Hand-over note, customer visit, heavy handling

The customer runs its own machining and press lines in three shifts. Its own fitters repair the machines and it pays for every hour and every part. It wants a six-axis industrial robot arm to lift castings and pressings that people and hoists move today. With similar enquiries we should plan for 1,500 a year.

What it has to do:
- Carry 120 kg, gripper included, with the centre of mass up to 250 mm in front of the tool flange and 100 mm off its centre.
- Reach 2.4 m from its vertical axis to the wrist centre.
- Serve machines all round it, with no blind sector.
- Turn at 90°/s or more on the three large axes and 130°/s or more at the wrist.
- Come back to a taught point within ±0.2 mm.

What it has to fit:
- Tool flange ISO 9409-1-125-6-M10. The first job puts only the customer's small 12 V video camera there, with its own cable from overhead.
- A floor space of 1.6 × 1.3 m on plain concrete that takes M20 anchors. The crane allows 2,600 kg for the arm and whatever is mounted under it.
- Our existing control cabinet, through one power cable (heavy-duty plug, size 10 B) and one M23 signal cable, both from behind. The station supplies 7.5 kW.
- Oil mist and dust: IP54.

Repairs: crashes will happen, and should cost a small part. An arm must be exchangeable without touching the floor anchors. With the drives off, a fitter must be able to free any single axis.

Cost aim: €30,000 ex works for the arm without cabinet.

We have machining, gear hobbing (no gear grinding), welding, sheet metal, painting and wiring in house. Foundries, forges, moulders, extruders, spring makers and electronics houses supply the rest. Our iron foundry pours no section over 80 mm.

## Design

## What the load asks at each joint

The load weighs 120 · 9.81 = 1,177 N. The flange stands 200 mm from the tilt axis, so the load's lever there is √(450² + 100²) = 461 mm, which gives 543 N m. The hand itself adds about 30 N m.

Links of 950 and 1,300 mm give the reach. With the lower arm 70° forward it is 188 + 950 · sin 70° + √(1,300² + 225²) = 2,400 mm.

I estimate the upper arm with its wrist at 350 kg. At full reach it and the load ask (350 + 120) · 9.81 · 0.893 = 4,120 N m of the shoulder. The lower arm and linkage bring that to an estimated 5,200 N m. For the floor I take an overturning moment of 39 kN m in an emergency stop, also an estimate.

## Carrying the arms without large motors

| Question | Option | Result |
|---|---|---|
| Elbow drive | Motor and reducer at the elbow | 87 kg carried at 0.893 m: 760 N m more on axis 2 |
| | **At the shoulder, through a 400 mm crank and a rod** | Its mass stays on the frame |
| Lower arm | No balance | 5,200 N m against 3,750 rated: fails |
| | Weight on a 0.5 m tail | 3,750 / (9.81 · 0.5 · 0.94) = 813 kg; the total passes 3,000 kg |
| | **Two spring cylinders** | 96 kg |
| Upper arm | **183 kg weight on the crank** | Returns 183 · 9.81 · 0.65 = 1,170 N m |

Each cylinder holds two nested springs, together 16.6 N/mm. At 70° they are pressed from 650 to 245 mm and pull 6.7 kN at a lever of 280 mm. The pair gives 3,750 N m, so axis 2 is left with about 1,500 N m there, and with 1,600 N m at worst, near 50°.

The weight is grey iron. A solid block would pass the foundry's 80 mm, so seven open pockets divide it.

## Six drives, four bought reducers

| Axis | Holding torque asked, N m | Drive | Rated, N m | Speed |
|---|---|---|---|---|
| 1 | none; it accelerates | 5 kW, 185:1 | 3,100 | 100°/s |
| 2 | 1,600 | 5 kW, 185:1 | 3,750 | 100°/s |
| 3 | 2,650 | 5 kW, 185:1 | 3,750 | 100°/s |
| 4 | 573 | 2.5 kW, 75:1 | 700 | 210°/s |
| 5 | 573 | 1.8 kW, 108:1 | 650 | 150°/s |
| 6 | 118 | 1.1 kW, 81:1 | 275 | 210°/s |

Axis 3 carries the load at up to 1.78 m (2,100 N m) and the arm, taken at 0.5 m (1,720 N m), less the counterweight.

The cost aim decides two things here. Axes 1 to 3 share one type of motor, and axes 2 and 3 one type of reducer. Axes 4 and 5 use spur gears that we hob ourselves, so only four reducers are bought.

Our flanks stay as hobbed after hardening. Each layshaft therefore runs in two eccentric sleeves with 0.2 mm throw, which set the play of the last mesh, where it counts most at the tool. Opposed taper bearings carry the arm tube and the elbow without play.

## A full circle, with a stop

A fixed stop pin would block (26 + 28) mm at a radius of 425 mm, or 7° on either side of the rear. The 56 mm pin therefore swings 29° on an axle. The frame's tongue can reach 180° from both sides and is caught just beyond. A bent pin is renewed alone.

Axis 4 turns 300° either way, so a pin in its output wheel carries a loose ring round until the ring's lug meets a peg in the housing's wall. In front of the wheel, which is shrunk on, a bent ring could not be renewed alone. It therefore lies on the wheel's rear hub, under the gear cover. It is cut from 15 mm plate and held by a washer under the wheel's ring nut. The 20 mm peg is pressed in from outside once the wheel is on, and at the drive's peak it takes 1,600 / 0.11 = 14.5 kN.

The harness rises through the hollow axis 1 reducer, in a tube with a 70 mm bore. It takes the half turn as twist, over the 635 mm of cable between two clamps. That is 180 / 0.635 = 283° a metre; that the leads last three shifts at this is not shown, and must be checked against their makers' limits. A loop outside the base would hang in oil and traffic.

The crossed roller bearing under the frame sees about 2 · 39 / 0.54 = 144 kN from the overturning moment, against 900 kN static.

## Motor 5 behind the wrist

A motor across the wrist would widen it. Motor 5 lies along the arm and reaches back into the tube. A bevel pair turns its drive, and two spur stages run in oil under a side cover. The other side of the wrist is dry and carries motor 6's leads across the tilt axis, so that they bend there and do not twist.

## What the pieces are made of

| Pieces | Material | Process and what it asks |
|---|---|---|
| Base, frame, lower arm, crank, arm housing, wrist fork, tilt housing | Ductile iron | Printed sand moulds, for rooms and undercuts without core boxes; 3 mm stock on machined faces |
| Rod, arm tube | Ductile iron | Sand cast from split patterns, so drafted from the parting |
| Counterweight | Grey iron | Split pattern and one core |
| Motor plates | Aluminium A356 | Sand cast, machined on both sides |
| Gear covers, cable covers, board box | Aluminium A356 | Gravity die cast: even walls, draft |
| Pins, journals, tool flange | 42CrMo4 | Turned from quenched and tempered bar |
| Spur gears | 16MnCr5 | Turned, hobbed, case hardened, seats ground; the two large output wheels are forged first |
| Stop pin | C45 | Turned from bright bar |
| Floor plate | S235, 35 mm | Flame cut, drilled and tapped |
| Brackets, cable rail, connector plate | S235 | Laser cut, some bent once |
| Gaskets | Paper on oil and wrist joints, foam on other wiring covers | Die cut |

Bought: motors with brake and resolver, reducers, bearings, the bevel pair, seals, buffers, sockets, clamps and screws.

## Cables, sockets and brakes

The sockets sit on a gasketed plate at the rear of the base, in front of a closed room. Behind the same plate is a board with six buttons, each of which frees one brake while it is held. Leads for the arm are clamped to a rail on the bench and let down into the lower arm with it. Motors 5 and 6 part from the arm at plugs under the gear case. The camera's cable runs outside, strapped to the arm with slack.

## Building it and mending it

The frame hangs in a stand. The main bearing, reducer 1 and the base go on from below, with a shim for the measured gap. Crank and lower arm are joined aside, hoisted between the cheeks and held by reducers 2 and 3. The upper arm comes complete from its bench, then the rod, counterweight, springs and finished wrist.

For repair:
- With the rear cable hood off and the clamp under it open, the wrist leaves with eight M12 screws and its plugs.
- Two jack screws hold a spring unit's piston while the unit is changed.
- With the oil drained, the wrist's plugs parted, the hood off, the clamp under it open and the gear cover off, one ring nut and its washer free axis 4's stop ring. The wheel stays on.
- Three M30 bolts free the arm from its floor plate, which stays on its six anchors.

## Check against the brief

| Target | Verdict |
|---|---|
| 120 kg at the given offset | Holding torque met on every axis, closest on axis 5: 573 of 650 N m; acceleration, gear life and the tilting load on axis 6's reducer bearings to be tested; the life of reducers and springs in three shifts still to be calculated |
| 2.4 m reach | Met: 2,400 mm |
| No blind sector | Met: ±180° |
| 90 and 130°/s | Met: 100°/s, and 150°/s on the slowest wrist axis |
| ±0.2 mm | To be tested |
| Tool flange, camera | Met: six M10 on 125 mm and a centring recess of 80 mm, as in the standard (the 100 mm recess at the back fits reducer 6); the camera's bracket takes the place of a gripper |
| 1.6 × 1.3 m, M20 anchors | Space met: 1.43 × 1.15 m, with six M20 anchors; their hold in the customer's concrete against 39 kN m is still to be proved by a sum |
| 2,600 kg | Met by estimate: 1,870 + 430 = 2,300 kg |
| Cabinet's two cables | Plugs met: size 10 B and M23, both from behind; the cabinet's drives and pin layout must yet be compared with the six motors |
| 7.5 kW | To be tested; the motors' ratings add up to 20.4 kW and several can peak together, so the draw over the hardest cycle has to be worked out first, and the controller must cap it at 7.5 kW |
| IP54 | To be tested |
| Crash costs a small part | To be tested: stop pin, buffers and axis 4's stop ring are cheap to renew, the ring with its wheel in place; they guard only the ends of travel, and what yields first when the gripper strikes a machine has to be found before release |
| Exchange without touching anchors | Met |
| Free one axis | Met: six buttons; a freed axis can drop, so the arm must be slung or propped first |
| €30,000 | Not costed; served by the shared drives and our own gears, but printed moulds for 1,500 sets a year need pricing against core boxes |

Trade-offs that I accept:
- Hobbed flanks are less exact than ground ones, and the sleeves correct only the last mesh.
- Large bearing seats are milled from two sides, with position zones of 0.1 to 0.2 mm.
- No output has an encoder. A battery keeps the count of motor turns, so a flat one means setting the axes again.
- Printed moulds suit the closed shapes, but at 1,500 sets a year core boxes may prove cheaper once the shapes are settled.

design.py (build123d, millimetres) builds the pieces and their assembly, and ends with product, the parts list, where each made piece names the folder of its shop programs. Its other words: bodies: what moves as one, the first standing still; joins: how the copies of a body hold; joints: a tree, each at 0 in the pose drawn; loops: pins that close a linkage; couples: gears, screws, belts and cables; followers: pushed along until they touch; springs: their two ends; order: each copy with the way it comes from, and how far; show: about six seconds of the product at work; stands: false if it is held, hung or bolted down; mounted: what a wall, door or bench holds; pushed: stays until it is moved on; yearly: how many are made in a year; spec: the ratings, loads, sizes and flows of such a product; drives: what moves each axis; tools: tool points with their payload; harnesses: wires and cables with their ends, holds and runs, cut to length; tolerances: datums, sizes and fits that matter, by piece. Part 1 of 5:

FILE: design.py
"""Six-axis industrial robot arm with a parallelogram: 2.4 m reach, 120 kg payload."""

import math
from functools import cache
from typing import NamedTuple

from build123d import *


# ---------------------------------------------------------------- axes and pose
SHOULDER_X, SHOULDER_Z = 188, 900  # axes 2 and 3, from axis 1 and the feet
LOWER_ARM, CRANK, TUBE_RISE, UPPER_ARM, HAND = 950, 400, 225, 1300, 200
LEAN, RAISE, TILT = 17, 1, 112  # lower arm back, upper arm up, hand down

# ---------------------------------------------------------------- shop sizes
STOCK = 3  # on cast faces that are machined
LEAD = 1  # lead-in of bores and shaft ends
MOUTH_BREAK, RIM_BREAK, PLATE_BREAK = 0.5, 1, 2  # chamfers on counterbores, on faced bosses and on the flame-cut plate
SLIP, SNUG = 0.06, 0.01  # off a spigot, onto a bearing seat
PINION_FIT, WHEEL_FIT, PIN_FIT = 0.03, 0.06, 0.09  # interference of ground shanks, ground wheel seats and turned pins
GAP = 1  # between the fixed and the turning part of a bought unit
TOOLING = 8  # holes that hold a casting on its fixture
PITCH = {3: 0.5, 4: 0.7, 6: 1, 8: 1.25, 10: 1.5, 12: 1.75, 16: 2, 20: 2.5, 24: 3, 30: 3.5}
CLEAR = {3: 3.4, 4: 4.5, 6: 6.6, 8: 9, 10: 11, 12: 13.5, 16: 17.5, 20: 22, 24: 26, 30: 33}
HEAD = {3: 5.5, 4: 7, 6: 10, 8: 13, 10: 16, 12: 18, 16: 24, 20: 30}
SINK = {4: 8, 6: 11, 8: 15, 10: 18, 12: 20, 16: 26, 20: 33}
HEX_KEY = {3: 2.5, 4: 3, 6: 5, 8: 6, 10: 8, 12: 10, 16: 14, 20: 17}
POINT = math.tan(math.radians(20)) / 2  # a drill's point, in diameters
CORD, GROOVE_W, GROOVE_H = 3, 4, 2.4  # O-rings in faces
PLUG_FACE, PLUG_SUNK = 20, 2  # the spot face under a screw plug's sealing ring, and its depth in a cast skin
SHIM = 1  # as drawn; a fitter takes the thickness that the stack asks for
PAPER, PAPER_GAP, FOAM, FOAM_GAP = 0.5, 0.4, 5, 3.5  # flat gaskets, free and squeezed
DOWEL, MAIN_DOWEL = (8, 24), (12, 32)  # diameter, length

# ---------------------------------------------------------------- floor plate and base
PLATE_T, PLATE_R = 35, 30
PLATE_HALF = [(590, 370), (345, 575), (-740, 575), (-840, 300)]
PLATE_EYES = [(-725, 476), (385, 495)]
PLATE_ANCHORS = [(-655, 506), (503, 377), (-795, 265)]
BASE_WALL, SKIRT_Z, BASE_H = 13, 25, 305
BASE_DRUM = [(922, SKIRT_Z), (856, 276), (796, BASE_H)]  # diameter, height
BASE_TAIL = [(SKIRT_Z, -524, 343), (92, -521, 339), (276, -408, 328), (BASE_H, -378, 300)]  # height, rear end, half width at the drum
DRUM_END, TAIL_TAPER = -186, 0.22
FOOT_CIRCLE, FOOT_H = 960, 115
PANEL_X, PANEL_HALF, PANEL_TOP, PANEL_T = -505, 152, 290, 4  # the connector housing
STOP_X, STOP_Z, STOP_D, STOP_UP, STOP_DOWN, STOP_AXLE, STOP_SWING = -425, 225, 56, 177, 190, 20, 29
GUARD_OD, GUARD_ID, GUARD_T, GUARD_PCD = 736, 548, 3, 704
POT_Z, POT_T, SEAT_T = 200, 25, 30  # the floor under reducer 1 and the ledge under the main bearing
SLEW_ID, SLEW_MID, SLEW_OD, SLEW_H, SLEW_STEP = 440, 540, 640, 50, 3  # main bearing
SLEW_Z = BASE_H - SLEW_H
SLEW_IN_PCD, SLEW_OUT_PCD, SLEW_SCREWS = 480, 600, 16
SOCKET_Y, SOCKET_Z = 92, 200
ROOM_X, ROOM_HALF, ROOM_Z, ROOM_WALL, POCKET_X = -464, 122, (60, 256), 8, -420  # the closed room behind the connector plate
GLAND_Y, GLAND_D, BAR_Z, BAR_T, BAR_PITCH = 99, 36, 150, 10, 8  # its two grommets and its earth bar

# ---------------------------------------------------------------- frame
TABLE_Z = BASE_H + SLEW_STEP
NECK_D, NECK_Z, TUB_BACK = 460, 500, -135  # behind the tub the neck slopes inward from this height
TABLE = [(SLEW_MID, 348), (652, 348), (660, 352), (660, 386), (646, 394), (510, 406), (486, 410), (470, 418), (462, 428), (NECK_D, 440), (NECK_D, NECK_Z), (370, 540)]
TONGUE_X, TONGUE_Z = 470, (342, 380)
UNDER_Z, DECK_Z, DECK_T = TABLE_Z - 10, 410, 30  # seats of reducer 1 and motor 1
CHEEK_IN, CHEEK_OUT, CHEEK_D, FRAME_WALL = 150, 265, 444, 16
CHEEK = [(60, 870, 70), (-105, 705, 55), (-85, 583, 62), (240, 561, 40), (335, 800, 45)]
LUG_Y, LUG_HOLE = (180, 212), 36
FRONT_LUG = [(371, 1100, 42), (290, 1040, 30), (378, 930, 30)]
REAR_LUG = [(-66, 956, 40), (-100, 770, 25), (10, 800, 20), (10, 965, 20)]
FRONT_X, FRONT_TOP, ANVIL_T = 288, 720, 40  # the front wall takes the buffers of axis 2
BOX_Z, BOX_HALF, BOX_DEPTH = 596, (125, 75), 60  # the box over the measurement board
CABLE_TUBE_D, BRIDGE_Z = 80, 554  # the harness twists up to the clamp at BRIDGE_Z

# ---------------------------------------------------------------- reducers
RV_FLANGE, RV_BODY, RV_OUT, RV_PCD, RV_SCREWS, RV_FLANGE_T = 396, 340, 260, 368, 12, 30
RV_OUT_PCD, RV_OUT_SCREWS, RV_DOWEL_R, RV_PILOT, PILOT_H = 200, 15, 80, 125, 6
ARM_HALF, RV_SEAT, RV_BACK, RV_HEADS = 145, 195, 250, 218  # across the shoulder
RV_RATIO, RV1_RATIO, RV6_RATIO = 185, 35.61, 81
RV1_BORE, RV1_TOP, RV1_WHEEL_PCD, RV1_OUT_PCD, RV1_OUT_SCREWS = 100, 335, 120, 190, 9
RV1_FLOAT = 0.2  # the frame's bore is so much wider, so that reducer 1 can be centred on the main bearing
PLATE_D, PLATE_PCD, PLATE_H, PLATE_BOSS, PLATE_BOSS_H = 336, 296, 26, 206, 34  # the round motor plates
RV6_BODY, RV6_FLANGE, RV6_OUT, RV6_PCD, RV6_OUT_PCD, RV6_OUT_SCREWS, WRIST_DOWEL_R = 124, 174, 100, 152, 60, 8, 41
RV6_BACK, NOSE_X, RV6_FRONT, RV6_END = 95, 138, 158, 164  # along the hand


class Motor(NamedTuple):
    square: float
    length: float
    spigot: float
    pcd: float
    screw: int
    flange: float
    shaft: float
    reach: float  # of the shaft
    shank: float  # of the pinion that sits in it
    rotor: float
    kg: float
    brake: float  # N m
    name: str


MAIN_MOTOR = Motor(155, 190, 130, 165, 10, 15, 38, 30, 22, 92, 21, 32, "AC servo motor 5 kW 3100 rpm, 24 N m at standstill,")
ROLL_MOTOR = Motor(150, 272, 110, 165, 10, 15, 32, 30, 16, 70, 19, 16, "AC servo motor 2.5 kW 3000 rpm, 10 N m at standstill,")
TILT_MOTOR = Motor(115, 200, 95, 130, 8, 12, 28, 22, 14, 58, 8.5, 10, "AC servo motor 1.8 kW 3000 rpm, 6.5 N m at standstill,")
TURN_MOTOR = Motor(90, 180, 70, 100, 6, 10, 22, 15, 12, 48, 5, 5, "AC servo motor 1.1 kW 3000 rpm, 4 N m at standstill,")
SHANK_L, TERMINAL_BOX, SOCKET_H, SOCKET_APART = 28, (84, 36), 12, 40
# Each pinion slides into its motor's shaft on a key, and a central screw draws it against the shaft's end
SHANK_KEY_L, SHANK_KEY_CHAMFER = 20, {6: 0.3, 5: 0.3, 4: 0.2}
SHANK_KEYS = {MAIN_MOTOR: (6, 3.5, 2.8), ROLL_MOTOR: (5, 3, 2.3), TILT_MOTOR: (5, 3, 2.3), TURN_MOTOR: (4, 2.5, 1.8)}  # DIN 6885: width, depth in shank and in shaft
SHANK_SCREWS = {MAIN_MOTOR: (8, 90), ROLL_MOTOR: (6, 70), TILT_MOTOR: (4, 60), TURN_MOTOR: (4, 60)}
MAIN_INPUT, HAND_INPUT = (36, 54, 46), (18, 26, 22)  # the reducers' input gears: diameter, length, length under the screw's head
BEVEL_GRIP = 24


class Gear(NamedTuple):
    module: float
    teeth: int
    shift: float = 0
    backlash: float = 0.04  # off each tooth


PINION_1, WHEEL_1 = Gear(2, 20, 0, 0.06), Gear(2, 104, 0, 0.06)
PINION_4, MID_WHEEL_4 = Gear(1.5, 14, 0.3), Gear(1.5, 126, -0.3)
PINION_5, MID_WHEEL_5 = Gear(1.5, 16, 0.3), Gear(1.5, 96, -0.3)
SET_PLAY, THROW, ECCENTRIC_T = 0.01, 0.2, 4  # each layshaft runs in two eccentric sleeves, which set the play of its last mesh
MID_PINION_4, WHEEL_4 = Gear(2.5, 12, 0.4, SET_PLAY), Gear(2.5, 100, -0.4, SET_PLAY)
MID_PINION_5, WHEEL_5 = Gear(2.5, 16, 0.3, SET_PLAY), Gear(2.5, 72, -0.3, SET_PLAY)
BEVEL_PINION, BEVEL_WHEEL, BEVEL_FACE, BEVEL_BACK = Gear(1.5, 14, 0.3), Gear(1.5, 56, -0.3), 13, 34


def centres(a, b):
    return a.module * (a.teeth + b.teeth) / 2


class Ring(NamedTuple):
    bore: float
    od: float
    width: float


# Bearings, ring nuts, shims and seals
B61848, B6016, B61920, B6304 = Ring(240, 300, 28), Ring(80, 125, 22), Ring(100, 140, 20), Ring(20, 52, 15)
B32026, B30214, B32005, B32004 = Ring(130, 200, 45), Ring(70, 125, 26.25), Ring(25, 47, 15), Ring(20, 42, 15)
B22210, GE40 = Ring(50, 90, 28), Ring(40, 62, 28)
GE40_OUTER = 22  # width of its outer ring
KM14, KM13, KM10, KM8 = Ring(70, 92, 12), Ring(65, 85, 12), Ring(50, 70, 11), Ring(40, 58, 9)
SHIM_4, SHIM_5, BOX_SPACER = Ring(37, 47, PAPER_GAP), Ring(30, 42, PAPER_GAP), Ring(6.4, 10, FOAM_GAP)
TUBE_SHIM, TILT_SHIM = Ring(70.1, 90, SHIM), Ring(100.1, 120, SHIM)
FRONT_SEAL, REAR_SEAL, CENTRE_SEAL = Ring(190, 220, 15), Ring(60, 80, 8), Ring(CABLE_TUBE_D, RV1_BORE, 10)
EAR_SEAL, TILT_SEAL = Ring(70, 110, 8), Ring(120, 140, 7.5)

# ---------------------------------------------------------------- lower arm, crank, counterweight, rod
ARM = [(0, 0, 190), (-412, 180, 600), (0, LOWER_ARM, 85), (-272, 800, -200), (-270, 365, -200)]
ARM_SIDE, ARM_WALL, EAR_IN, EAR_SEAT, EAR_BOSS = 142, 13, 88, 100, 146
LEG_IN = 80  # motor 1 is lifted between the legs and drawn out backward
BUFFER, ARM_BUFFER, HAND_BUFFER = (50, 25, 10, 17), (63, 50, 12, 18), (50, 15, 8, 7)  # diameter, height, stud, its length
ARM_STOP, ANVIL_SLANT, ANVIL_R = 71, 33, (203, 269)  # the buffers of axis 2 touch at this lean either way; the front face of their anvils points at the shoulder
HUB_SEAT, PIN_SEAT, CRANK_PIN_D = 95, 82, 76  # shoulders of the crank's two bearings, and its pin
RAIL_X, RAIL_Z, RAIL_T = -8, (255, 560), 8  # the cable rail inside
CRANK_HALF, CRANK_HUB, CRANK_Z, CRANK_END, FORK_IN, FORK_OUT, FORK_BOSS = 70, 270, (-78, 72), -690, 34, 72, 86
FOLD, ROD_GROOVE = 67, 122  # the rod leans so far over the crank, into a groove of its hub
WEIGHT = {150: [(-800, 128), (-765, 135), (-518, -61), (-605, -200), (-624, -204), (-800, -69)],
          300: [(-752, 72), (-529, -70), (-614, -199), (-748, -102)],
          405: [(-688, 15), (-550, -96), (-612, -190), (-688, -125)]}  # side sections by half width
WEIGHT_GRIP, WEIGHT_BORE, WEIGHT_PAD = 88, 19, 100
# Open pockets in its underside, clear of its screws, as the foundry pours no solid block of this size
RELIEFS = {y: [(x, z, 20), (x, -230, 20), (-672, -230, 20), (-592, -90, 20)] for y, x, z in ((153, -752, 56), (239, -728, 20), (325, -692, -20))}
MIDDLE_RELIEF, RELIEF_W = [(-756, 10, 16), (-756, -150, 20)], 20
ROD_EYE, ROD_HALF, ROD_DEPTH, PIN_D = 116, 24, 66, 60

# ---------------------------------------------------------------- spring units, from the upper pivot
SPRING_RISE, SPRING_Y, SPRING_LUG, STUD_D = 280, 250, (165, 222), 45
CAN_OD, CAN_ID, CAN_TOP, CAN_START, CAN_END = 194, 180, 35, 50, 600
CLIP_Z, CLIP_T, CLIP_OD, GLAND_T = 588, 4, 185, 25
EYE_OD, EYE_HALF, EYE_NECK = 86, 13, 76
PULL_D, PULL_L, PISTON_T, PISTON_BOSS = 30, 488, 22, 12
BUSH = Ring(PULL_D, 36, 40)
OUTER_SPRING, INNER_SPRING, SPRING_FREE = (14, 170, 10), (11, 130, 13), 650  # wire, outside, coils

# ---------------------------------------------------------------- upper arm, from the tube's axis over the elbow
BARREL_D, BARREL_END, KEEL_HALF = 244, 110, 84
CASE_FRONT, CASE_FLOOR, CASE_BACK, CASE_RIM, LID_T = -182, -196, -300, 22, 25
MOTOR_4_X, MOTOR_4_Y = -165, -205
MID_4_Y = (MOTOR_4_Y**2 + centres(MID_PINION_4, WHEEL_4)**2 - centres(PINION_4, MID_WHEEL_4)**2) / (2 * MOTOR_4_Y)
MID_4_Z = math.sqrt(centres(MID_PINION_4, WHEEL_4)**2 - MID_4_Y**2)
MID_4_ANGLE = math.degrees(math.atan2(MID_4_Z, MID_4_Y))
CASE = [(0, 0, 153), (MID_4_Y, MID_4_Z, 121), (MOTOR_4_Y, 0, 90)]
LID_X = CASE_BACK - LID_T
HOOD = [(LID_X, 100, -150, 108), (-370, 96, -148, 99), (-425, 86, -143, 66), (-462, 66, -128, 18), (-480, 36, -98, -22)]  # x, half width, bottom, top
HOOD_SLOPES = (0, 10, 25, 45, 65)  # of its skin at each section, by which the wall stays even
FRONT_SEAT, REAR_SEAT, WHEEL_4_FRONT, WHEEL_4_X, WHEEL_4_BACK, WHEEL_4_BORE, SHAFT_BORE = 35, -168, -227, -236, -290, 68, 44
# A pin in the wheel carries a loose ring round by its lug until this meets a peg in the housing's wall
# The ring lies on the wheel's rear hub, where it can be renewed with the wheel in place
DOG_R, DOG_D, RING_T, RING_OD, RING_LUG, LUG_HALF = 78, 16, 15, 134, 232, 23
PEG_D, PEG_L, PEG_X = 20, 50, -283
TUBE_START, TUBE_END, TUBE_D, TUBE_WALL, TUBE_PCD, SHAFT_FLANGE = 125, 935, 184, 11, 164, 32
RIB_HALF, RIB_H, RIB_X = 101, 112, (140, 852)
JOINT_D, JOINT_T, JOINT_PCD, JOINT_PILOT = 232, 25, 208, 170  # the flanges between tube and wrist
JOINT_ANGLES = [a + half for half in (0, 180) for a in (45, 75, 105, 135)]

# ---------------------------------------------------------------- wrist, from its centre
WRIST_BACK, MOTOR_5_X = TUBE_END - UPPER_ARM, -270
MID_5_X = -centres(MID_PINION_5, WHEEL_5)
CROSS_X = MID_5_X - centres(PINION_5, MID_WHEEL_5)
TILT_HALF, PRONG_IN, PRONG_OUT, GEAR_FLOOR, GEAR_RIM, GEAR_LID_T, CABLE_LID_H = 67, 70, 94, 102, 158, 20, 58  # across the wrist
GEAR_SIDE = [(0, 0, 113), (-277, 68, 22), (-277, -68, 22)]
CABLE_SIDE = [(0, 0, 102), (-125, 88, -36), (-180, 52, 18), (-307, 52, 18), (-307, -52, 18), (-180, -52, 18), (-125, -88, -36)]
CARTRIDGE_D, CARTRIDGE_FLANGE, CARTRIDGE_PCD, CARTRIDGE_T = 90, 118, 105, 8
TRUNNION_PCD, TRUNNION_PILOT = 76, 56
FLANGE_D, FLANGE_T, FLANGE_PCD, FLANGE_RECESS = 160, 40, 125, 80
CAMERA_X, CAMERA, LENS, SHELF_Z, SHEET = 248, (115, 54, 60), (32, 52), 20, 6


class Clamp(NamedTuple):
    power: float  # its two bores
    signal: float
    apart: float  # its two screws
    high: float
    long: float = 26
    foot: float = 0  # two legs, between which the leads can pass back


# Cable clamps and boards
MAIN_CLAMP, ARM_CLAMP, LEAD_CLAMP = Clamp(21, 5, 42, 29), Clamp(14, 11, 40, 29), Clamp(12, 6, 33, 20)
WRIST_CLAMP, HAND_CLAMP = Clamp(11, 9, 34, 29), Clamp(8, 3.4, 33, 20, 14, 17)
MEASURE_BOARD, BRAKE_BOARD, BOARD_T, BOARD_EDGE, POST_H, LONG_POST_H = (120, 90), (130, 60), 1.6, 5, 10, 25
MEASURE_Y, BRAKE_Z, BUTTON_PITCH, BUTTON_Y, BUTTON_H = 0, 98, 18, 14, 5.3

# ================================================================ features
WAYS = {"+X": Vector(1, 0, 0), "-X": Vector(-1, 0, 0), "+Y": Vector(0, 1, 0), "-Y": Vector(0, -1, 0), "+Z": Vector(0, 0, 1), "-Z": Vector(0, 0, -1)}
SIDES = ((-1, "-Y"), (1, "+Y"))
ORIGIN, CUT = (0, 0, 0), Mode.SUBTRACT


def facing(way, at=ORIGIN):
    """The plane through a point that looks along an axis, or along a direction in XZ."""
    if isinstance(way, str):
        return Plane(at, x_dir=(0, 1, 0) if "X" in way else (1, 0, 0), z_dir=WAYS[way])
    return Plane(at, x_dir=(0, 1, 0), z_dir=way)


def spots(way, at, points):
    return [facing(way, at).from_local_coords(p) for p in points]


def polar(pcd, angles):
    return [(pcd / 2 * math.cos(math.radians(a)), pcd / 2 * math.sin(math.radians(a))) for a in angles]


def bolt_circle(way, at, pcd, count, start=0.5):
    return spots(way, at, polar(pcd, [360 * (k + start) / count for k in range(count)]))


def belt(wheels, grow=0):
    """The face inside a belt laid anticlockwise round wheels (u, v, radius); a negative radius is a hollow."""
    wheels = [(Vector(u, v), r + grow) for u, v, r in wheels]
    runs = [math.atan2((b - a).Y, (b - a).X) - math.asin((s - r) / (b - a).length) for (a, r), (b, s) in zip(wheels, wheels[1:] + wheels[:1])]

    def touch(wheel, run):
        return wheel[0] + Vector(math.sin(run), -math.cos(run)) * wheel[1]

    edges = []
    for k, wheel in enumerate(wheels):
        wrap = (runs[k] - runs[k - 1]) % math.copysign(math.tau, wheel[1])
        edges.append(Edge.make_three_point_arc(*(touch(wheel, runs[k - 1] + wrap * f) for f in (0, 0.5, 1))))
        edges.append(Edge.make_line(touch(wheel, runs[k]), touch(wheels[(k + 1) % len(wheels)], runs[k])))
    return Face(Wire(edges))


def oblong(u0, u1, v0, v1, r):
    return [(u1 - r, v1 - r, r), (u0 + r, v1 - r, r), (u0 + r, v0 + r, r), (u1 - r, v0 + r, r)]


def polygon(points, r=0):
    face = Face(Wire.make_polygon(points))
    return face.fillet_2d(r, face.vertices()) if r else face


def across(axis, at):
    return {"X": Plane.YZ.offset(at), "Y": Plane.XZ.offset(-at), "Z": Plane.XY.offset(at)}[axis]


def pad(axis, outline, start, end, edge=0, mode=Mode.ADD):
    """Extrudes an outline (a face, or wheels) along an axis, with rounded edges."""
    face = across(axis, start) * (outline if isinstance(outline, Face) else belt(outline))
    solid = Solid.extrude(face, WAYS["+" + axis] * (end - start))
    if edge:
        solid = solid.fillet(edge, [e for f in solid.faces().filter_by(across(axis, 0)) for e in f.edges()])
    add(solid, mode=mode)


def dish(axis, wheels, start, end, edge, grow=0, draft=3, mode=Mode.ADD):
    """A drafted extrusion with its far edge rounded."""
    narrow = abs(end - start) * math.tan(math.radians(draft))
    solid = Solid.make_loft([across(axis, at) * belt(wheels, g).outer_wire() for at, g in ((start, grow), (end, grow - narrow))], ruled=True)
    far = solid.faces().sort_by(Axis(ORIGIN, WAYS["+" + axis] * (end - start)))[-1]
    add(solid.fillet(edge, far.edges()) if edge else solid, mode=mode)


def drum(way, at, d, length, edge=0, mode=Mode.ADD):
    solid = Solid.make_cylinder(d / 2, length, facing(way, at))
    add(solid.fillet(edge, solid.edges().filter_by(GeomType.CIRCLE)) if edge else solid, mode=mode)


def block(x, y, z, edge=0, mode=Mode.ADD):
    solid = Solid.make_box(*(abs(b - a) for a, b in (x, y, z)), Plane((min(x), min(y), min(z))))
    add(solid.fillet(edge, solid.edges()) if edge else solid, mode=mode)


def facets(points, edge=0, mode=Mode.ADD):
    """A faceted block through the points and their mirror images in XZ."""
    with BuildPart() as hull:
        ConvexPolyhedron([(x, side * y, z) for x, y, z in points for side in (-1, 1)])
        if edge:
            fillet(hull.edges(), edge)
    add(hull.part, mode=mode)


def spun(profile, way="+Z", at=ORIGIN):
    return Solid.revolve(Face(Wire.make_polygon(spots(way, at, [(d / 2, 0, z) for d, z in profile]))), 360, Axis(at, facing(way).z_dir))


def turned(profile, way="+Z", at=ORIGIN, mode=Mode.ADD):
    """Revolves a closed profile of (diameter, length) points."""
    add(spun(profile, way, at), mode=mode)


def stepped(start, steps, inside=False, lead=LEAD):
    """One side of a turned profile from steps (diameter, end), with a lead-in on each outer corner."""
    out, points = -1 if inside else 1, []
    for k, (d, end) in enumerate(steps):
        before, after = (min(lead, out * (d - steps[n][0]) / 4) if 0 <= n < len(steps) else lead for n in (k - 1, k + 1))
        points += [(d - 2 * out * before, start), (d, start + before)] if d and before > 0.2 else [(d, start)]
        points += [(d, end - after), (d - 2 * out * after, end)] if d and after > 0.2 else [(d, end)]
        start = end
    return points


def shaft(start, outside, bore=0, lead=LEAD):
    """Revolves a stepped shaft about Z; bore is one diameter, or steps."""
    inside = bore if isinstance(bore, list) else [(bore, outside[-1][1])]
    turned(stepped(start, outside, lead=lead) + stepped(start, inside, True, lead)[::-1])


class Cut(NamedTuple):
    """A machined feature. way looks out of the metal, toward the tool."""
    kind: str
    way: str
    at: list
    d: float
    depth: float
    inner: float = 0  # what is open already; round a spigot, what stays
    pitch: float = 0
    through: bool = False
    outline: list = None


def face(way, at, d, inner=0, up=STOCK + 1):
    return Cut("face", way, at if isinstance(at, list) else [at], d, up, inner)


def spigot(way, at, d, inner, up):
    return Cut("spigot", way, [at], d, up, inner)


def flat(way, level, outline, up=STOCK + 1, rim=0):
    """A plane face inside an outline of wheels; with rim, only a band of that width has metal."""
    return Cut("flat", way, [across(way[1], level).origin], 0, up, rim, outline=outline)


def bore(way, at, d, depth, cored=None):
    return Cut("bore", way, [at], d, depth, d - 2 * STOCK if cored is None else cored)


def drill(way, at, d, depth, through=True):
    return Cut("drill", way, at, d, depth, through=through)


def ream(way, at, d, depth, through=False):
    return Cut("ream", way, at, d, depth, through=through)


def sink(way, at, d, depth):
    return Cut("sink", way, at, d, depth)


def tap(way, at, d, depth, through=False, pitch=0):
    return Cut("tap", way, at, d, depth, pitch=pitch or PITCH[d], through=through)


def mouths(holes, size=MOUTH_BREAK):
    """Breaks the edge of each hole."""
    return Cut("mouth", holes.way, holes.at, holes.d, size)


def rim(way, at, d=0, outline=None, size=RIM_BREAK):
    """Breaks the edge round a boss, or round an outline of wheels."""
    return Cut("rim", way, [at], d, size, outline=outline)


def lifted(cut, by):
    return [Vector(p) + facing(cut.way).z_dir * by for p in cut.at]


def passes(taps, thick, grip=0):
    """Clearance holes over tapped ones, counterbored down to grip."""
    mouths = lifted(taps, thick)
    return [drill(taps.way, mouths, CLEAR[taps.d], thick)] + ([sink(taps.way, mouths, SINK[taps.d], thick - grip)] if grip else [])


def counterbored(taps, thick, grip):
    """Counterbored clearance holes that lie open to the hand."""
    holes, sinks = passes(taps, thick, grip)
    return [holes, sinks, mouths(sinks)]


def plug_faces(taps, up=STOCK):
    """Spot faces for the sealing rings of screw plugs."""
    return sink(taps.way, lifted(taps, up), PLUG_FACE, up)


def pilot(cut):
    """Diameter and depth of the hole that is drilled before tapping or reaming."""
    if cut.kind == "tap":
        return round(cut.d - cut.pitch + 0.01, 1), cut.depth + 3 * cut.pitch
    return cut.d - 0.3, cut.depth + 2


def cutter(cut, at):
    """The metal that a feature takes away at one of its places."""
    d, depth = cut.d, cut.depth
    if cut.kind == "flat":
        return Solid.extrude(Pos(at) * (across(cut.way[1], 0) * belt(cut.outline)), WAYS[cut.way] * depth)
    if cut.kind == "rim" and cut.outline:
        foot, top = (Pos(Vector(at) + WAYS[cut.way] * up) * (across(cut.way[1], 0) * belt(cut.outline, -depth - up)) for up in (-2 * depth, depth))
        return Solid.extrude(Face(foot.outer_wire().offset_2d(depth)), WAYS[cut.way] * 3 * depth) - Solid.make_loft([foot.outer_wire(), top.outer_wire()], ruled=True)
    if cut.kind == "face":
        profile = [(0, 0), (d, 0), (d, depth), (0, depth)]
    elif cut.kind == "rim":
        profile = [(d - 2 * depth, 0), (d + 1, 0), (d + 1, -depth - 0.5)]
    elif cut.kind == "mouth":
        profile = [(0, depth), (d + 4 * depth, depth), (d - 2 * depth, -2 * depth), (0, -2 * depth)]
    elif cut.kind == "spigot":
        profile = [(cut.inner, 0), (d, 0), (d, depth), (cut.inner - 2 * LEAD, depth), (cut.inner, depth - LEAD)]
    elif cut.kind == "bore":
        profile = [(0, 0), (d + 2 * LEAD, 0), (d, -LEAD), (d, -depth), (0, -depth)]
    elif cut.through or cut.kind == "sink" or cut.kind == "ream" and d > 12:
        profile = [(0, 0), (d, 0), (d, -depth), (0, -depth)]
    elif cut.kind == "drill":
        profile = [(0, 0), (d, 0), (d, -depth), (0, -depth - POINT * d)]
    else:
        core, deep = pilot(cut)
        profile = [(0, 0), (d, 0), (d, -depth), (core, -depth), (core, -deep), (0, -deep - POINT * core)]
    return spun(profile, cut.way, at)


def machine(*cuts):
    add([cutter(cut, at) for cut in cuts for at in cut.at], mode=CUT)


def machined(blank, cuts):
    with BuildPart() as piece:
        add(blank)
        for cut in cuts:
            machine(cut)
    return piece.part


def tip_d(gear):
    return gear.module * (gear.teeth + 2 + 2 * gear.shift)


def flank(gear):
    """(radius, half angle of the tooth) from root to tip of a 20 degree involute."""
    m, z, x, backlash = gear
    angle = math.radians(20)
    base, root, tip = m * z / 2 * math.cos(angle), tip_d(gear) / 2 - 2.25 * m, tip_d(gear) / 2
    half = (math.pi / 2 + 2 * x * math.tan(angle) - backlash / m) / z + math.tan(angle) - angle
    radii = [root + (tip + 0.05 - root) * k / 5 for k in range(6)]
    return [(r, half - math.tan(a) + a) for r in radii for a in [math.acos(min(base / r, 1))]]


def teeth(gear, start, end):
    """Cuts the gaps of a spur gear about Z; a tooth stands on +X."""
    step = math.tau / gear.teeth
    right, left = ([Vector(r * math.cos(a), r * math.sin(a), start) for r, half in flank(gear) for a in [mid + side * half]] for mid, side in ((0, 1), (step, -1)))
    over = Vector(math.cos(step / 2), math.sin(step / 2)) * (tip_d(gear) / 2 + gear.module) + Vector(0, 0, start)
    gap = Face(Wire([Edge.make_spline(right), Edge.make_line(right[-1], over), Edge.make_line(over, left[-1]), Edge.make_spline(left), Edge.make_line(left[0], right[0])]))
    with PolarLocations(0, gear.teeth):
        add(Solid.extrude(gap, (0, 0, end - start)), mode=CUT)


def motor_taps(motor, way, at, depth, through=False):
    return tap(way, bolt_circle(way, at, motor.pcd, 4), motor.screw, depth, through)


def clamp_taps(clamp, way, at, along, depth=13, through=False):
    side = WAYS[way].cross(WAYS[along]) * clamp.apart / 2
    return tap(way, [Vector(at) - side, Vector(at) + side], 6, depth, through)


def dowel_hole(size, way, at):
    return ream(way, [at], size[0], size[1] / 2 + 1)


def eccentric_od(ring):
    return ring.od + 2 * ECCENTRIC_T


def board_holes(size):
    return [(u * (size[0] / 2 - BOARD_EDGE), v * (size[1] / 2 - BOARD_EDGE)) for u in (-1, 1) for v in (-1, 1)]


def angle_sheet(foot, leg):
    """Sheet bent once about Y: the foot's outline lies on z = 0 toward +X, the leg's stands on x = 0."""
    pad("Z", polygon(foot), 0, SHEET)
    pad("X", polygon(leg), 0, SHEET)
    (_, left), (_, right) = foot[0], foot[-1]
    edge = across("X", 2 * SHEET) * polygon([(left, 0), (right, 0), (right, SHEET), (left, SHEET)])
    add(Solid.revolve(edge, 90, Axis((2 * SHEET, 0, 2 * SHEET), (0, 1, 0))))


# ================================================================ floor plate and base
PLATE_OUTLINE = PLATE_HALF + [(x, -y) for x, y in PLATE_HALF[::-1]]
FOOT_TAPS = tap("+Z", bolt_circle("+Z", (0, 0, PLATE_T), FOOT_CIRCLE, 3, 0), 30, PLATE_T, True)
EYE_TAPS = tap("+Z", [(x, s * y, PLATE_T) for x, y in PLATE_EYES for s in (-1, 1)], 16, PLATE_T, True)
ANCHOR_HOLES = drill("+Z", [(x, s * y, PLATE_T) for x, y in PLATE_ANCHORS for s in (-1, 1)], CLEAR[20], PLATE_T)
PLATE_CORNERS = [(*tuple(edge.arc_center)[:2], PLATE_R) for edge in polygon(PLATE_OUTLINE, PLATE_R).edges().filter_by(GeomType.CIRCLE).sort_by(lambda arc: math.atan2(arc.arc_center.Y, arc.arc_center.X))]
PLATE_RIM = rim("+Z", (0, 0, PLATE_T), outline=PLATE_CORNERS, size=PLATE_BREAK)
FLOOR_PLATE_CUTS = [PLATE_RIM, FOOT_TAPS, EYE_TAPS, ANCHOR_HOLES]


def floor_plate_blank():
    with BuildPart() as plate:
        pad("Z", PLATE_CORNERS, 0, PLATE_T)
    return plate.part


def make_floor_plate():
    return machined(floor_plate_blank(), FLOOR_PLATE_CUTS)


FEET = polar(FOOT_CIRCLE, (0, 120, 240))
GUARD_TAPS = tap("+Z", bolt_circle("+Z", (0, 0, BASE_H), GUARD_PCD, 18), 8, BASE_WALL, True)
SLEW_TAPS = tap("-Z", bolt_circle("-Z", (0, 0, SLEW_Z), SLEW_OUT_PCD, SLEW_SCREWS), 12, 26)
RV1_OUT_TAPS = tap("-Z", bolt_circle("-Z", (0, 0, POT_Z), RV1_OUT_PCD, RV1_OUT_SCREWS), 16, 32)
PANEL_TAPS = tap("-X", [(PANEL_X, y, z) for y in (-134, 134) for z in (52, 160, 268)], 6, 13)
AXLE_HOLE = ream("-X", [(PANEL_X, 0, STOP_Z)], STOP_AXLE, 122)  # blind, and shut by the connector plate
BAR_AT = (ROOM_X - 10, 0, BAR_Z)
BAR_TAPS = tap("-X", spots("-X", BAR_AT, [(s * 5.5 * BAR_PITCH, 0) for s, _ in SIDES]), 6, 12)
ROOM = oblong(-ROOM_HALF, ROOM_HALF, *ROOM_Z, 10)
DRAIN_AT = polar(RV1_OUT_PCD, [-80])[0]
# The grease of axis 1 leaves through the reducer and a hose, whose end is parked behind the skirt's notch
DRAIN_TAPS = [tap("-Z", [(*DRAIN_AT, POT_Z - POT_T)], 12, 12), tap("-Z", [(100, -405, 70)], 12, 14)]
BASE_CLAMP_AT = (-165, 0, 75)
BASE_CLAMP_TAPS = clamp_taps(MAIN_CLAMP, "-Z", BASE_CLAMP_AT, "+X")
BASE_CUTS = [
    face("-Z", [(x, y, 0) for x, y in FEET], 90),
    face("-Z", (0, 0, POT_Z - POT_T), 236, 110),
    sink("-Z", lifted(SLEW_TAPS, SEAT_T + 2), 24, 2),
    face("+Z", [(x, y, FOOT_H) for x, y in FEET], 58),
    bore("+Z", (0, 0, BASE_H), SLEW_OD, SLEW_H - STOCK), face("+Z", (0, 0, SLEW_Z), SLEW_OD, 530),
    face("+Z", (0, 0, POT_Z - SHIM), RV_OUT + 3, 110, STOCK + SHIM + 1),
    drill("+Z", [(x, y, FOOT_H) for x, y in FEET], CLEAR[30], FOOT_H),
    *passes(SLEW_TAPS, SEAT_T), *passes(RV1_OUT_TAPS, POT_T), GUARD_TAPS, PANEL_TAPS, AXLE_HOLE, BAR_TAPS, drill("-Z", DRAIN_TAPS[0].at, 8, POT_T), *DRAIN_TAPS, BASE_CLAMP_TAPS]


def base_body(wall=0):
    """Drum, tail and connector housing; with a wall, the room inside them."""
    drop = {SKIRT_Z: wall, BASE_H: wall}
    with BuildPart() as body:
        rows = [(d - 2 * wall, z - drop.get(z, wall / 2)) for d, z in BASE_DRUM]
        turned([(0, rows[0][1]), *rows, (0, rows[-1][1])])
        pad("Y", polygon([(-600, 0), (DRUM_END - 4 + wall, 0), (DRUM_END + 4 + wall, 320), (-600, 320)]), -500, 500, mode=CUT)
        facets([(x, half - wall + TAIL_TAPER * (x + 150), z - drop.get(z, wall / 2)) for z, end, half in BASE_TAIL for x in (end + wall, -150)])
        facets([(x, half - wall, z - wall) for x in (PANEL_X + 2 * wall, -300) for half, z in ((PANEL_HALF + 6, SKIRT_Z), (PANEL_HALF, PANEL_TOP - 6), (PANEL_HALF - 6, PANEL_TOP))])
        facets([(x, half + wall, z) for x, half, z in ((433 - wall, 48, FOOT_H + STOCK - 9 * wall), (426 - wall, 52, 320), (600, 48, FOOT_H + STOCK - 9 * wall), (600, 52, 320))], mode=CUT)
    return body.part


@cache
def base_skin():
    with BuildPart() as skin:
        add(base_body())
        dish("Z", oblong(425, 526, -68, 68, 14), SKIRT_Z, FOOT_H + STOCK, 4, draft=1.5)  # front foot
        for side, _ in SIDES:
            dish("Z", oblong(-290, DRUM_END + 20, *sorted((side * 300, side * 458)), 12), SKIRT_Z, FOOT_H + STOCK, 4, draft=1.5)  # rear foot
            ConvexPolyhedron([(x, side * y, z) for x, z, ys in ((400, 100, (47, 65)), (508, 100, (47, 65)), (385, 298, (51, 63)), (404, 298, (51, 63))) for y in ys])  # the front foot's gussets
        facets([(x, d / 2 - 1, z) for d, z in BASE_DRUM for x in (DRUM_END - 4 + z / 40, 0)])  # straight flanks up to the rear feet
    return skin.part


@cache
def base_casting():
    with BuildPart() as ribs:
        with PolarLocations(0, 3):
            add(Solid.extrude(across("Y", -7) * polygon([(190, 185), (432, 60), (420, 270), (390, 296), (190, 296)]), (0, 14, 0)))
        add(base_body(BASE_WALL / 2), mode=Mode.INTERSECT)
    with BuildPart() as base:
        add(base_skin())
        add(base_body(BASE_WALL), mode=CUT)
        for x, y in FEET:
            drum("+Z", (x, y, -STOCK), 80, SKIRT_Z + STOCK + 5)
            drum("+Z", (x, y, -STOCK), CLEAR[30] - 2 * STOCK, FOOT_H + 2 * STOCK, mode=CUT)
        for side, _ in SIDES:  # the rear feet are hollow
            pad("Z", oblong(-274, DRUM_END - 12, *sorted((side * 280, side * 378)), 10), 0, FOOT_H - 20, mode=CUT)
        # The pot under the main bearing, and its ribs
        add(ribs.part)
        ledge, floor = SLEW_Z - SEAT_T - 2, POT_Z - POT_T
        turned([(0, floor - STOCK), (228, floor - STOCK), (232, floor + 2), (470, floor + 2), (560, ledge), (660, ledge), (672, ledge + 8), (676, 296), (0, 296)])
        turned([(0, 100), (110, 100), (110, POT_Z + STOCK), (278, POT_Z + STOCK), (282, POT_Z - 3), (456, POT_Z - 3), (530, 236), (530, SLEW_Z + STOCK),
                (SLEW_OD - 2 * STOCK, SLEW_Z + STOCK), (SLEW_OD - 2 * STOCK, 320), (0, 320)], mode=CUT)
        x, _, z = BASE_CLAMP_AT
        pad("Z", oblong(x - 14, x + 14, -32, 32, 8), z, floor + 8)
        x, y, z = DRAIN_TAPS[1].at[0]
        pad("Z", oblong(x - 14, x + 14, y - 30, y + 14, 8), z, z + 28)
        block((PANEL_X, PANEL_X + 2 * BASE_WALL), (-PANEL_HALF - 12, PANEL_HALF + 12), (SKIRT_Z, 110))  # the connector plate lies in a recess
        block((PANEL_X, PANEL_X + 2 * BASE_WALL), (-PANEL_HALF, PANEL_HALF), (SKIRT_Z, 160))
        block((-600, PANEL_X), (2 - PANEL_HALF, PANEL_HALF - 2), (0, 160), mode=CUT)
        # Sockets, earth bar and brake board lie in a closed room
        block((PANEL_X + 10, ROOM_X + ROOM_WALL), (6 - PANEL_HALF, PANEL_HALF - 6), (ROOM_Z[0] - ROOM_WALL, PANEL_TOP - 6))
        for side, _ in SIDES:
            pocket = oblong(*sorted((side * (2 * GLAND_Y - ROOM_HALF + 1), side * (ROOM_HALF - 1))), SOCKET_Z - 28, SOCKET_Z + 36, 10)
            pad("X", belt(pocket, ROOM_WALL), ROOM_X, POCKET_X + ROOM_WALL)
            pad("X", pocket, ROOM_X - 1, POCKET_X, mode=CUT)
            drum("+X", (POCKET_X, side * GLAND_Y, SOCKET_Z), GLAND_D, ROOM_WALL, mode=CUT)
        pad("X", ROOM, PANEL_X - 1, ROOM_X, mode=CUT)
        pad("X", oblong(-7 * BAR_PITCH, 7 * BAR_PITCH, BAR_Z - 9, BAR_Z + 9, 6), BAR_AT[0], ROOM_X + 1)
        # The stop pin swings in a slot behind that room
        block((PANEL_X + 1, STOP_X + 62), (-30, 30), (STOP_Z - 22, PANEL_TOP - 4))
        pad("Z", oblong(STOP_X - STOP_D / 2 - 1, STOP_X + STOP_D / 2 + 1, -68, 68, 12), 150, 320, mode=CUT)
        pad("Y", oblong(76, 124, 0, 62, 10), -480, -420, mode=CUT)  # drain notch
    return base.part


def make_base():
    return machined(base_casting(), BASE_CUTS)


# ================================================================ frame
MOTOR_1_AT = (centres(PINION_1, WHEEL_1), 0, DECK_Z)
MOTOR_1_SEAT = oblong(MOTOR_1_AT[0] - 82, MOTOR_1_AT[0] + 82, -82, 82, 38)
TABLE_TAPS = tap("-Z", bolt_circle("-Z", (0, 0, TABLE_Z), SLEW_IN_PCD, SLEW_SCREWS), 12, 23)
RV1_TAPS = tap("-Z", bolt_circle("-Z", (0, 0, UNDER_Z), RV_PCD, RV_SCREWS), 12, 24)
MOTOR_1_TAPS = motor_taps(MAIN_MOTOR, "+Z", MOTOR_1_AT, 18)
CHEEK_TAPS = {s: tap(way, bolt_circle(way, (SHOULDER_X, s * RV_SEAT, SHOULDER_Z), RV_PCD, RV_SCREWS, 0), 12, 24) for s, way in SIDES}
CHEEK_FACE = CHEEK_OUT - 10
LEAD_CLAMP_AT = {s: (176, s * CHEEK_FACE, 622) for s, _ in SIDES}
LEAD_CLAMP_TAPS = {s: clamp_taps(LEAD_CLAMP, way, LEAD_CLAMP_AT[s], "+Z", FRAME_WALL, True) for s, way in SIDES}
BOSS_TAPS = {s: tap(way, [(250, s * (CHEEK_OUT - 1), 664)], 12, 15) for s, way in SIDES}  # blind, and plugged
VENT_1_TAP = tap("+Z", [(-70, -95, DECK_Z - 3)], 12, DECK_T - 3, True)  # vents the gear room of axis 1
FILL_1_TAP = tap("+Y", [(30, 325, 366)], 12, 14)  # fills it, from a spot face in the table's far rim
BOX_TAPS = tap("+X", spots("+X", (FRONT_X, 0, BOX_Z), [(u * (BOX_HALF[0] - 15), v * (BOX_HALF[1] - 15)) for u in (-1, 1) for v in (-1, 1)]), 6, 9)
BOARD_TAPS = tap("+X", spots("+X", (FRONT_X, MEASURE_Y, BOX_Z), board_holes(MEASURE_BOARD)), 3, 8)
BATTERY_AT, BATTERY_EARS = (FRONT_X, 86, BOX_Z), [(0, -42), (0, 42)]
BATTERY_TAPS = tap("+X", spots("+X", BATTERY_AT, BATTERY_EARS), 4, 10)
WINDOW = oblong(-118, -72, BOX_Z - 45, BOX_Z + 45, 12)  # from the tub to the board
BRIDGE_AT, BRIDGE_HOLES = (MAIN_CLAMP.high / 2 + SHEET, 0, DECK_Z), [(56, -100), (56, -68)]
BRIDGE_TAPS = tap("+Z", [(BRIDGE_AT[0] - u, -v, DECK_Z) for u, v in BRIDGE_HOLES], 8, 16)
FRAME_TOOLING = [drill("+Z", [(x, y, 397) for x, ys in ((-300, (-75, 75)), (304, (-54, 54)), (-190, (-240, 240)), (0, (-306, 306))) for y in ys], TOOLING, 49),
                 *[drill(way, [(x, s * LUG_Y[1], z) for x, z in ((392, 1035), (-75, 890), (-82, 850), (340, 1072))], TOOLING, LUG_Y[1] - LUG_Y[0]) for s, way in SIDES]]
FRAME_MOUTHS = [mouths(FRAME_TOOLING[0], 2 * RIM_BREAK), *map(mouths, FRAME_TOOLING[1:])]
FRAME_CUTS = [
    face("-Z", (0, 0, UNDER_Z), SLEW_ID + 10, RV_BODY - 2 * STOCK), spigot("-Z", (0, 0, TABLE_Z), SLEW_MID + 4, SLEW_ID - SLIP / 2, TABLE_Z - UNDER_Z),
    bore("-Z", (0, 0, UNDER_Z), RV_BODY + RV1_FLOAT, 46, RV_BODY - 2 * STOCK), TABLE_TAPS, RV1_TAPS,
    flat("+Z", DECK_Z, MOTOR_1_SEAT), face("+Z", (0, 0, DECK_Z), CABLE_TUBE_D + 20, CABLE_TUBE_D - 4),
    bore("+Z", (0, 0, DECK_Z), CABLE_TUBE_D + 2, DECK_T + 1), bore("+Z", MOTOR_1_AT, MAIN_MOTOR.spigot, 6, 60), MOTOR_1_TAPS, BRIDGE_TAPS,
    plug_faces(VENT_1_TAP, 1), VENT_1_TAP, plug_faces(FILL_1_TAP, 5), drill("+Y", FILL_1_TAP.at, 8, 76), FILL_1_TAP,
    *[cut for s, way in SIDES for cut in (
        face(way, (SHOULDER_X, s * RV_SEAT, SHOULDER_Z), RV_FLANGE + 4, RV_BODY - 2 * STOCK),
        bore(way, (SHOULDER_X, s * RV_SEAT, SHOULDER_Z), RV_BODY, RV_SEAT - CHEEK_IN + 1),
        sink(way, [(SHOULDER_X, s * (SPRING_LUG[1] + 1), SHOULDER_Z + SPRING_RISE)], 50, 1),
        bore(way, (SHOULDER_X, s * SPRING_LUG[1], SHOULDER_Z + SPRING_RISE), STUD_D, SPRING_LUG[1] - SPRING_LUG[0] + 1),
        CHEEK_TAPS[s], LEAD_CLAMP_TAPS[s], BOSS_TAPS[s])],
    BOX_TAPS, BOARD_TAPS, BATTERY_TAPS, *FRAME_TOOLING, *FRAME_MOUTHS]


@cache
def frame_skin():
    with BuildPart() as neck:  # runs straight up into the cheeks and the tub
        drum("+Z", (0, 0, NECK_Z), NECK_D, 50)
        split(bisect_by=Plane.YZ.offset(TUB_BACK))
    with BuildPart() as skin:
        drum("+Y", (SHOULDER_X, CHEEK_IN, SHOULDER_Z), CHEEK_D, CHEEK_OUT - CHEEK_IN, 10)
        pad("Y", CHEEK, CHEEK_IN + 2, CHEEK_FACE, 20)
        for lug in (FRONT_LUG, REAR_LUG):  # lifting eyes
            pad("Y", lug, *LUG_Y, 6)
            drum("+Y", (lug[0][0], LUG_Y[0], lug[0][1]), LUG_HOLE, LUG_Y[1] - LUG_Y[0], mode=CUT)
        pad("Y", [*[(SHOULDER_X + x, SHOULDER_Z + SPRING_RISE + 30, 14) for x in (38, -38)], *[(SHOULDER_X + x, 1090, 20) for x in (-45, 45)]], SPRING_LUG[0], SPRING_LUG[1] - 2, 6)
        drum("+Y", (SHOULDER_X, SPRING_LUG[1] - 10, SHOULDER_Z + SPRING_RISE), 66, 11)
        drum("-Y", BOSS_TAPS[1].at[0], 40, 40, 5)
        lip = [(SHOULDER_X + x, SHOULDER_Z + z, 8) for x, z in polar(CHEEK_D + 6, (240, 284))]
        pad("Y", [lip[0], (SHOULDER_X, SHOULDER_Z, CHEEK_D / 2 + 10), lip[1]], CHEEK_FACE - 6, CHEEK_OUT - 3, 3)  # a lip runs from that boss along the ring
        mirror(about=Plane.XZ)
        turned([(0, UNDER_Z - STOCK), (SLEW_ID + 2 * STOCK, UNDER_Z - STOCK), (SLEW_ID + 2 * STOCK, TABLE_Z - STOCK), (SLEW_MID, TABLE_Z - STOCK), *TABLE, (0, TABLE[-1][1])])
        pad("Z", [(TONGUE_X - 22, 0, 22), (310, 22, 22), (310, -22, 22)], *TONGUE_Z, 5)  # meets the stop pin
        facets([(x, half, z) for x, half, top in ((270, 90, 403), (318, 76, 394), (385, 24, TONGUE_Z[1] - 2)) for z in (TONGUE_Z[0] + 7, top)])  # and is blended into the table
        add(neck.part)
        pad("Y", polygon([(TUB_BACK, 518), (FRONT_X, 518), (FRONT_X, FRONT_TOP), (255, FRONT_TOP), (-115, 600), (TUB_BACK, 600)], 6), -175, 175)  # the tub between the cheeks
    return skin.part


@cache
def frame_room():
    """Gear room, neck, tub and the hollows of the cheeks."""
    with BuildPart() as room:
        pad("Y", belt(CHEEK, -FRAME_WALL), FRAME_WALL - CHEEK_FACE, CHEEK_FACE - FRAME_WALL, 8)
        drum("+Y", (SHOULDER_X, -300, SHOULDER_Z), CHEEK_D + 10, 600, mode=CUT)
        block((-200, 400), (-300, 300), (790, 1000), mode=CUT)
        block((FRONT_X - FRAME_WALL - 4, 400), (-300, 300), (500, 1000), mode=CUT)
        block((-145, FRONT_X - FRAME_WALL), (1 - CHEEK_IN, CHEEK_IN - 1), (528, 800), 4)
        turned([(0, DECK_Z - 2), (416, DECK_Z - 2), (432, DECK_Z + 6), (432, 494), (340, 534), (340, 545), (0, 545)])
        pad("Z", belt(MOTOR_1_SEAT, -3), DECK_Z - 5, DECK_Z + STOCK, mode=CUT)
        drum("+Z", (0, 0, DECK_Z - 5), CABLE_TUBE_D + 16, 5 + STOCK, mode=CUT)
        pad("Z", oblong(-54, 22, 52, 124, 10), DECK_Z - 5, DECK_Z, mode=CUT)
        pad("Z", belt(MOTOR_1_SEAT, 6), 470, 540)
        roof = DECK_Z - DECK_T
        turned([(0, 280), (RV_BODY - 2 * STOCK, 280), (RV_BODY - 2 * STOCK, 343), (490, 343), (504, 350), (504, roof - 7), (490, roof), (0, roof)])
        drum("+Z", (0, 0, roof - 5), CABLE_TUBE_D + 2 - 2 * STOCK, 50)
        drum("+Z", (MOTOR_1_AT[0], 0, roof - 5), 60, 50)
    return room.part

@cache
def frame_casting():
    top, tip = ((SHOULDER_X + x, SHOULDER_Z + z) for r in ANVIL_R for x, z in polar(2 * r, [ANVIL_SLANT - 90]))
    with BuildPart() as frame:
        add(frame_skin())
        add(frame_room(), mode=CUT)
        for side, way in SIDES:
            turned([(0, CHEEK_IN - 1), (RV_BODY - 2 * STOCK, CHEEK_IN - 1), (RV_BODY - 2 * STOCK, RV_SEAT + STOCK), (RV_FLANGE + 6, RV_SEAT + STOCK), (RV_FLANGE + 10, 270), (0, 270)],
                   way, (SHOULDER_X, 0, SHOULDER_Z), CUT)
            drum(way, (SHOULDER_X, 0, SHOULDER_Z + SPRING_RISE), STUD_D - 2 * STOCK, CHEEK_OUT, mode=CUT)
            pad("Y", [(-64, 705, 14), (-64, 620, 14)], side * 230, side * 270, mode=CUT)  # the motor's leads come out here
            pad("Y", polygon([(FRONT_X - ANVIL_T, FRONT_TOP - 10), (FRONT_X - ANVIL_T, 650), (FRONT_X - 4, 650), (FRONT_X - 4, tip[1]), tip, top], 2), side * (LEG_IN - 8), side * (CHEEK_IN + 26))
        pad("X", WINDOW, FRONT_X - FRAME_WALL - 1, FRONT_X + 1, mode=CUT)
        block((-142, -122), (-CHEEK_IN - 8, CHEEK_IN + 8), (BRIDGE_Z + 16, 604), 4)  # a driver reaches the harness's clamp under this tie
    return frame.part


def make_frame():
    return machined(frame_casting(), FRAME_CUTS)


PLATE_TAPS = tap("+Z", bolt_circle("+Z", ORIGIN, PLATE_PCD, 8), 12, 21)
PLATE_MOTOR_TAPS = motor_taps(MAIN_MOTOR, "+Z", (0, 0, PLATE_BOSS_H), 23)
PLATE_SPIGOT = RV_OUT + 2 * GAP
GREASE_TAPS = tap("+Z", bolt_circle("+Z", (0, 0, PLATE_H - PLUG_SUNK), 234, 2), 12, PLATE_H - PLUG_SUNK + PILOT_H, True)  # fill and drain the reducer
MOTOR_PLATE_CUTS = [
    face("-Z", (0, 0, -PILOT_H), PLATE_SPIGOT + 10, 60), spigot("-Z", ORIGIN, PLATE_D + 6, PLATE_SPIGOT - SLIP, PILOT_H),
    face("+Z", (0, 0, PLATE_BOSS_H), PLATE_BOSS + 6, 60), bore("+Z", (0, 0, PLATE_BOSS_H), MAIN_MOTOR.spigot, 6, 60),
    rim("+Z", (0, 0, PLATE_BOSS_H), PLATE_BOSS + 1.5), *counterbored(PLATE_TAPS, PLATE_H, 12), PLATE_MOTOR_TAPS, plug_faces(GREASE_TAPS), GREASE_TAPS]


def motor_plate_casting():
    with BuildPart() as plate:
        low, top = -PILOT_H - STOCK, PLATE_BOSS_H + STOCK
        turned([(61, low), (PLATE_SPIGOT + 5, low), (PLATE_SPIGOT + 6, -STOCK), (PLATE_D, -STOCK), (PLATE_D - 2, PLATE_H - 3), (PLATE_D - 8, PLATE_H),
                (PLATE_BOSS + 4, PLATE_H), (PLATE_BOSS, top), (63, top), (60, -STOCK)])
    return plate.part


def make_motor_plate():
    return machined(motor_plate_casting(), MOTOR_PLATE_CUTS)


BOX = oblong(-BOX_HALF[0], BOX_HALF[0], BOX_Z - BOX_HALF[1], BOX_Z + BOX_HALF[1], 16)
BOX_CORNER = [(BOX_HALF[0] - u, BOX_HALF[1] - v, r) for u, v, r in ((10, 33, 5), (15, 15, -12), (33, 10, 5))]  # round a screw's boss
BOX_ROOM = [(u * y, BOX_Z + v * z, r) for u, v in ((1, 1), (-1, 1), (-1, -1), (1, -1)) for y, z, r in BOX_CORNER[::u * v]]
BOX_GRIP = 30
BOARD_BOX_CUTS = [flat("-X", FRONT_X, [(u, v, r + 2) for u, v, r in BOX], rim=34), *counterbored(BOX_TAPS, BOX_DEPTH, BOX_GRIP)]


def board_box_casting():
    with BuildPart() as box:
        dish("X", BOX, FRONT_X - STOCK, FRONT_X + BOX_DEPTH, 5, draft=2)
        dish("X", BOX_ROOM, FRONT_X - STOCK, FRONT_X + BOX_DEPTH - 5, 2, draft=2, mode=CUT)
        dish("X", oblong(-70, 70, BOX_Z - 56, BOX_Z + 56, 8), FRONT_X + BOX_DEPTH - 1, FRONT_X + BOX_DEPTH + 3, 1.5, draft=10)  # raised panel
    return box.part


def make_board_box():
    return machined(board_box_casting(), BOARD_BOX_CUTS)


# ================================================================ lower arm, crank, counterweight, rod
ARM_TAPS = tap("+Y", bolt_circle("+Y", (0, ARM_HALF, 0), RV_OUT_PCD, RV_OUT_SCREWS), 16, 32)
RAIL_Y = ARM_SIDE - ARM_WALL
RAIL_TAPS = tap("+Y", [(RAIL_X, RAIL_Y, z) for z in (RAIL_Z[0] + 45, RAIL_Z[1] - 45)], 6, RAIL_T, True)
KEEL_FRONT = (-math.sin(math.radians(10)), 0, math.cos(math.radians(10)))  # square to the keel's front when the upper arm hangs lowest
ARM_BUFFER_TAPS = [tap("-X", [(-76, 55, 650)], 10, 20), tap(KEEL_FRONT, [(92, 50, 871)], 10, 20)]
ARM_DOWEL = dowel_hole(MAIN_DOWEL, "+Y", (RV_DOWEL_R, ARM_HALF, 0))
# Lugs for the buffers of axis 2: the lean at which the buffer lies level, sides, its seat's place there, and the lug's back
STOP_LUGS = [(ARM_STOP + ANVIL_SLANT, (-1, 1), (ARM_BUFFER[1], -sum(ANVIL_R) / 2), [(28, -ANVIL_R[1]), (74, -226), (0, -186)]),
             (-ARM_STOP, (-1,), (FRONT_X - SHOULDER_X - ANVIL_T - ARM_BUFFER[1], -224), [(-32, -257), (-100, -140), (0, -160)])]
STOP_TAPS = [tap(tuple(Vector(-lean, 0, 0).normalized().rotate(Axis.Y, -lean)), [Vector(x, s * (LEG_IN + ARM_SIDE) / 2, z).rotate(Axis.Y, -lean) for s in sides], 12, 22)
             for lean, sides, (x, z), _ in STOP_LUGS]
LOWER_ARM_TOOLING = [drill(way, [(120, s * ARM_SIDE, -112), (0, s * ARM_SIDE, 858)], TOOLING, ARM_SIDE - LEG_IN) for s, way in SIDES]
LOWER_ARM_MOUTHS = [mouths(holes) for holes in LOWER_ARM_TOOLING]
LOWER_ARM_CUTS = [
    face("+Y", (0, ARM_HALF, 0), RV_OUT + 16, RV_PILOT - 2 * STOCK), bore("+Y", (0, ARM_HALF, 0), B6016.od, ARM_HALF - PIN_SEAT, 114), ARM_TAPS, ARM_DOWEL,
    bore("-Y", (0, -ARM_SIDE, 0), B61848.od, ARM_SIDE - HUB_SEAT, 286),
    *[cut for s, way in SIDES for cut in (face(way, (0, s * ARM_HALF, LOWER_ARM), 150, 104), bore(way, (0, s * ARM_HALF, LOWER_ARM), B30214.od, ARM_HALF - EAR_SEAT, 104),
                                          bore(way, (0, s * EAR_SEAT, LOWER_ARM), EAR_SEAL.od, EAR_SEAT - EAR_IN + 1), rim(way, (0, s * ARM_HALF, LOWER_ARM), EAR_BOSS))],
    *counterbored(RAIL_TAPS, ARM_WALL, 6), *ARM_BUFFER_TAPS, *STOP_TAPS, *LOWER_ARM_TOOLING, *LOWER_ARM_MOUTHS]
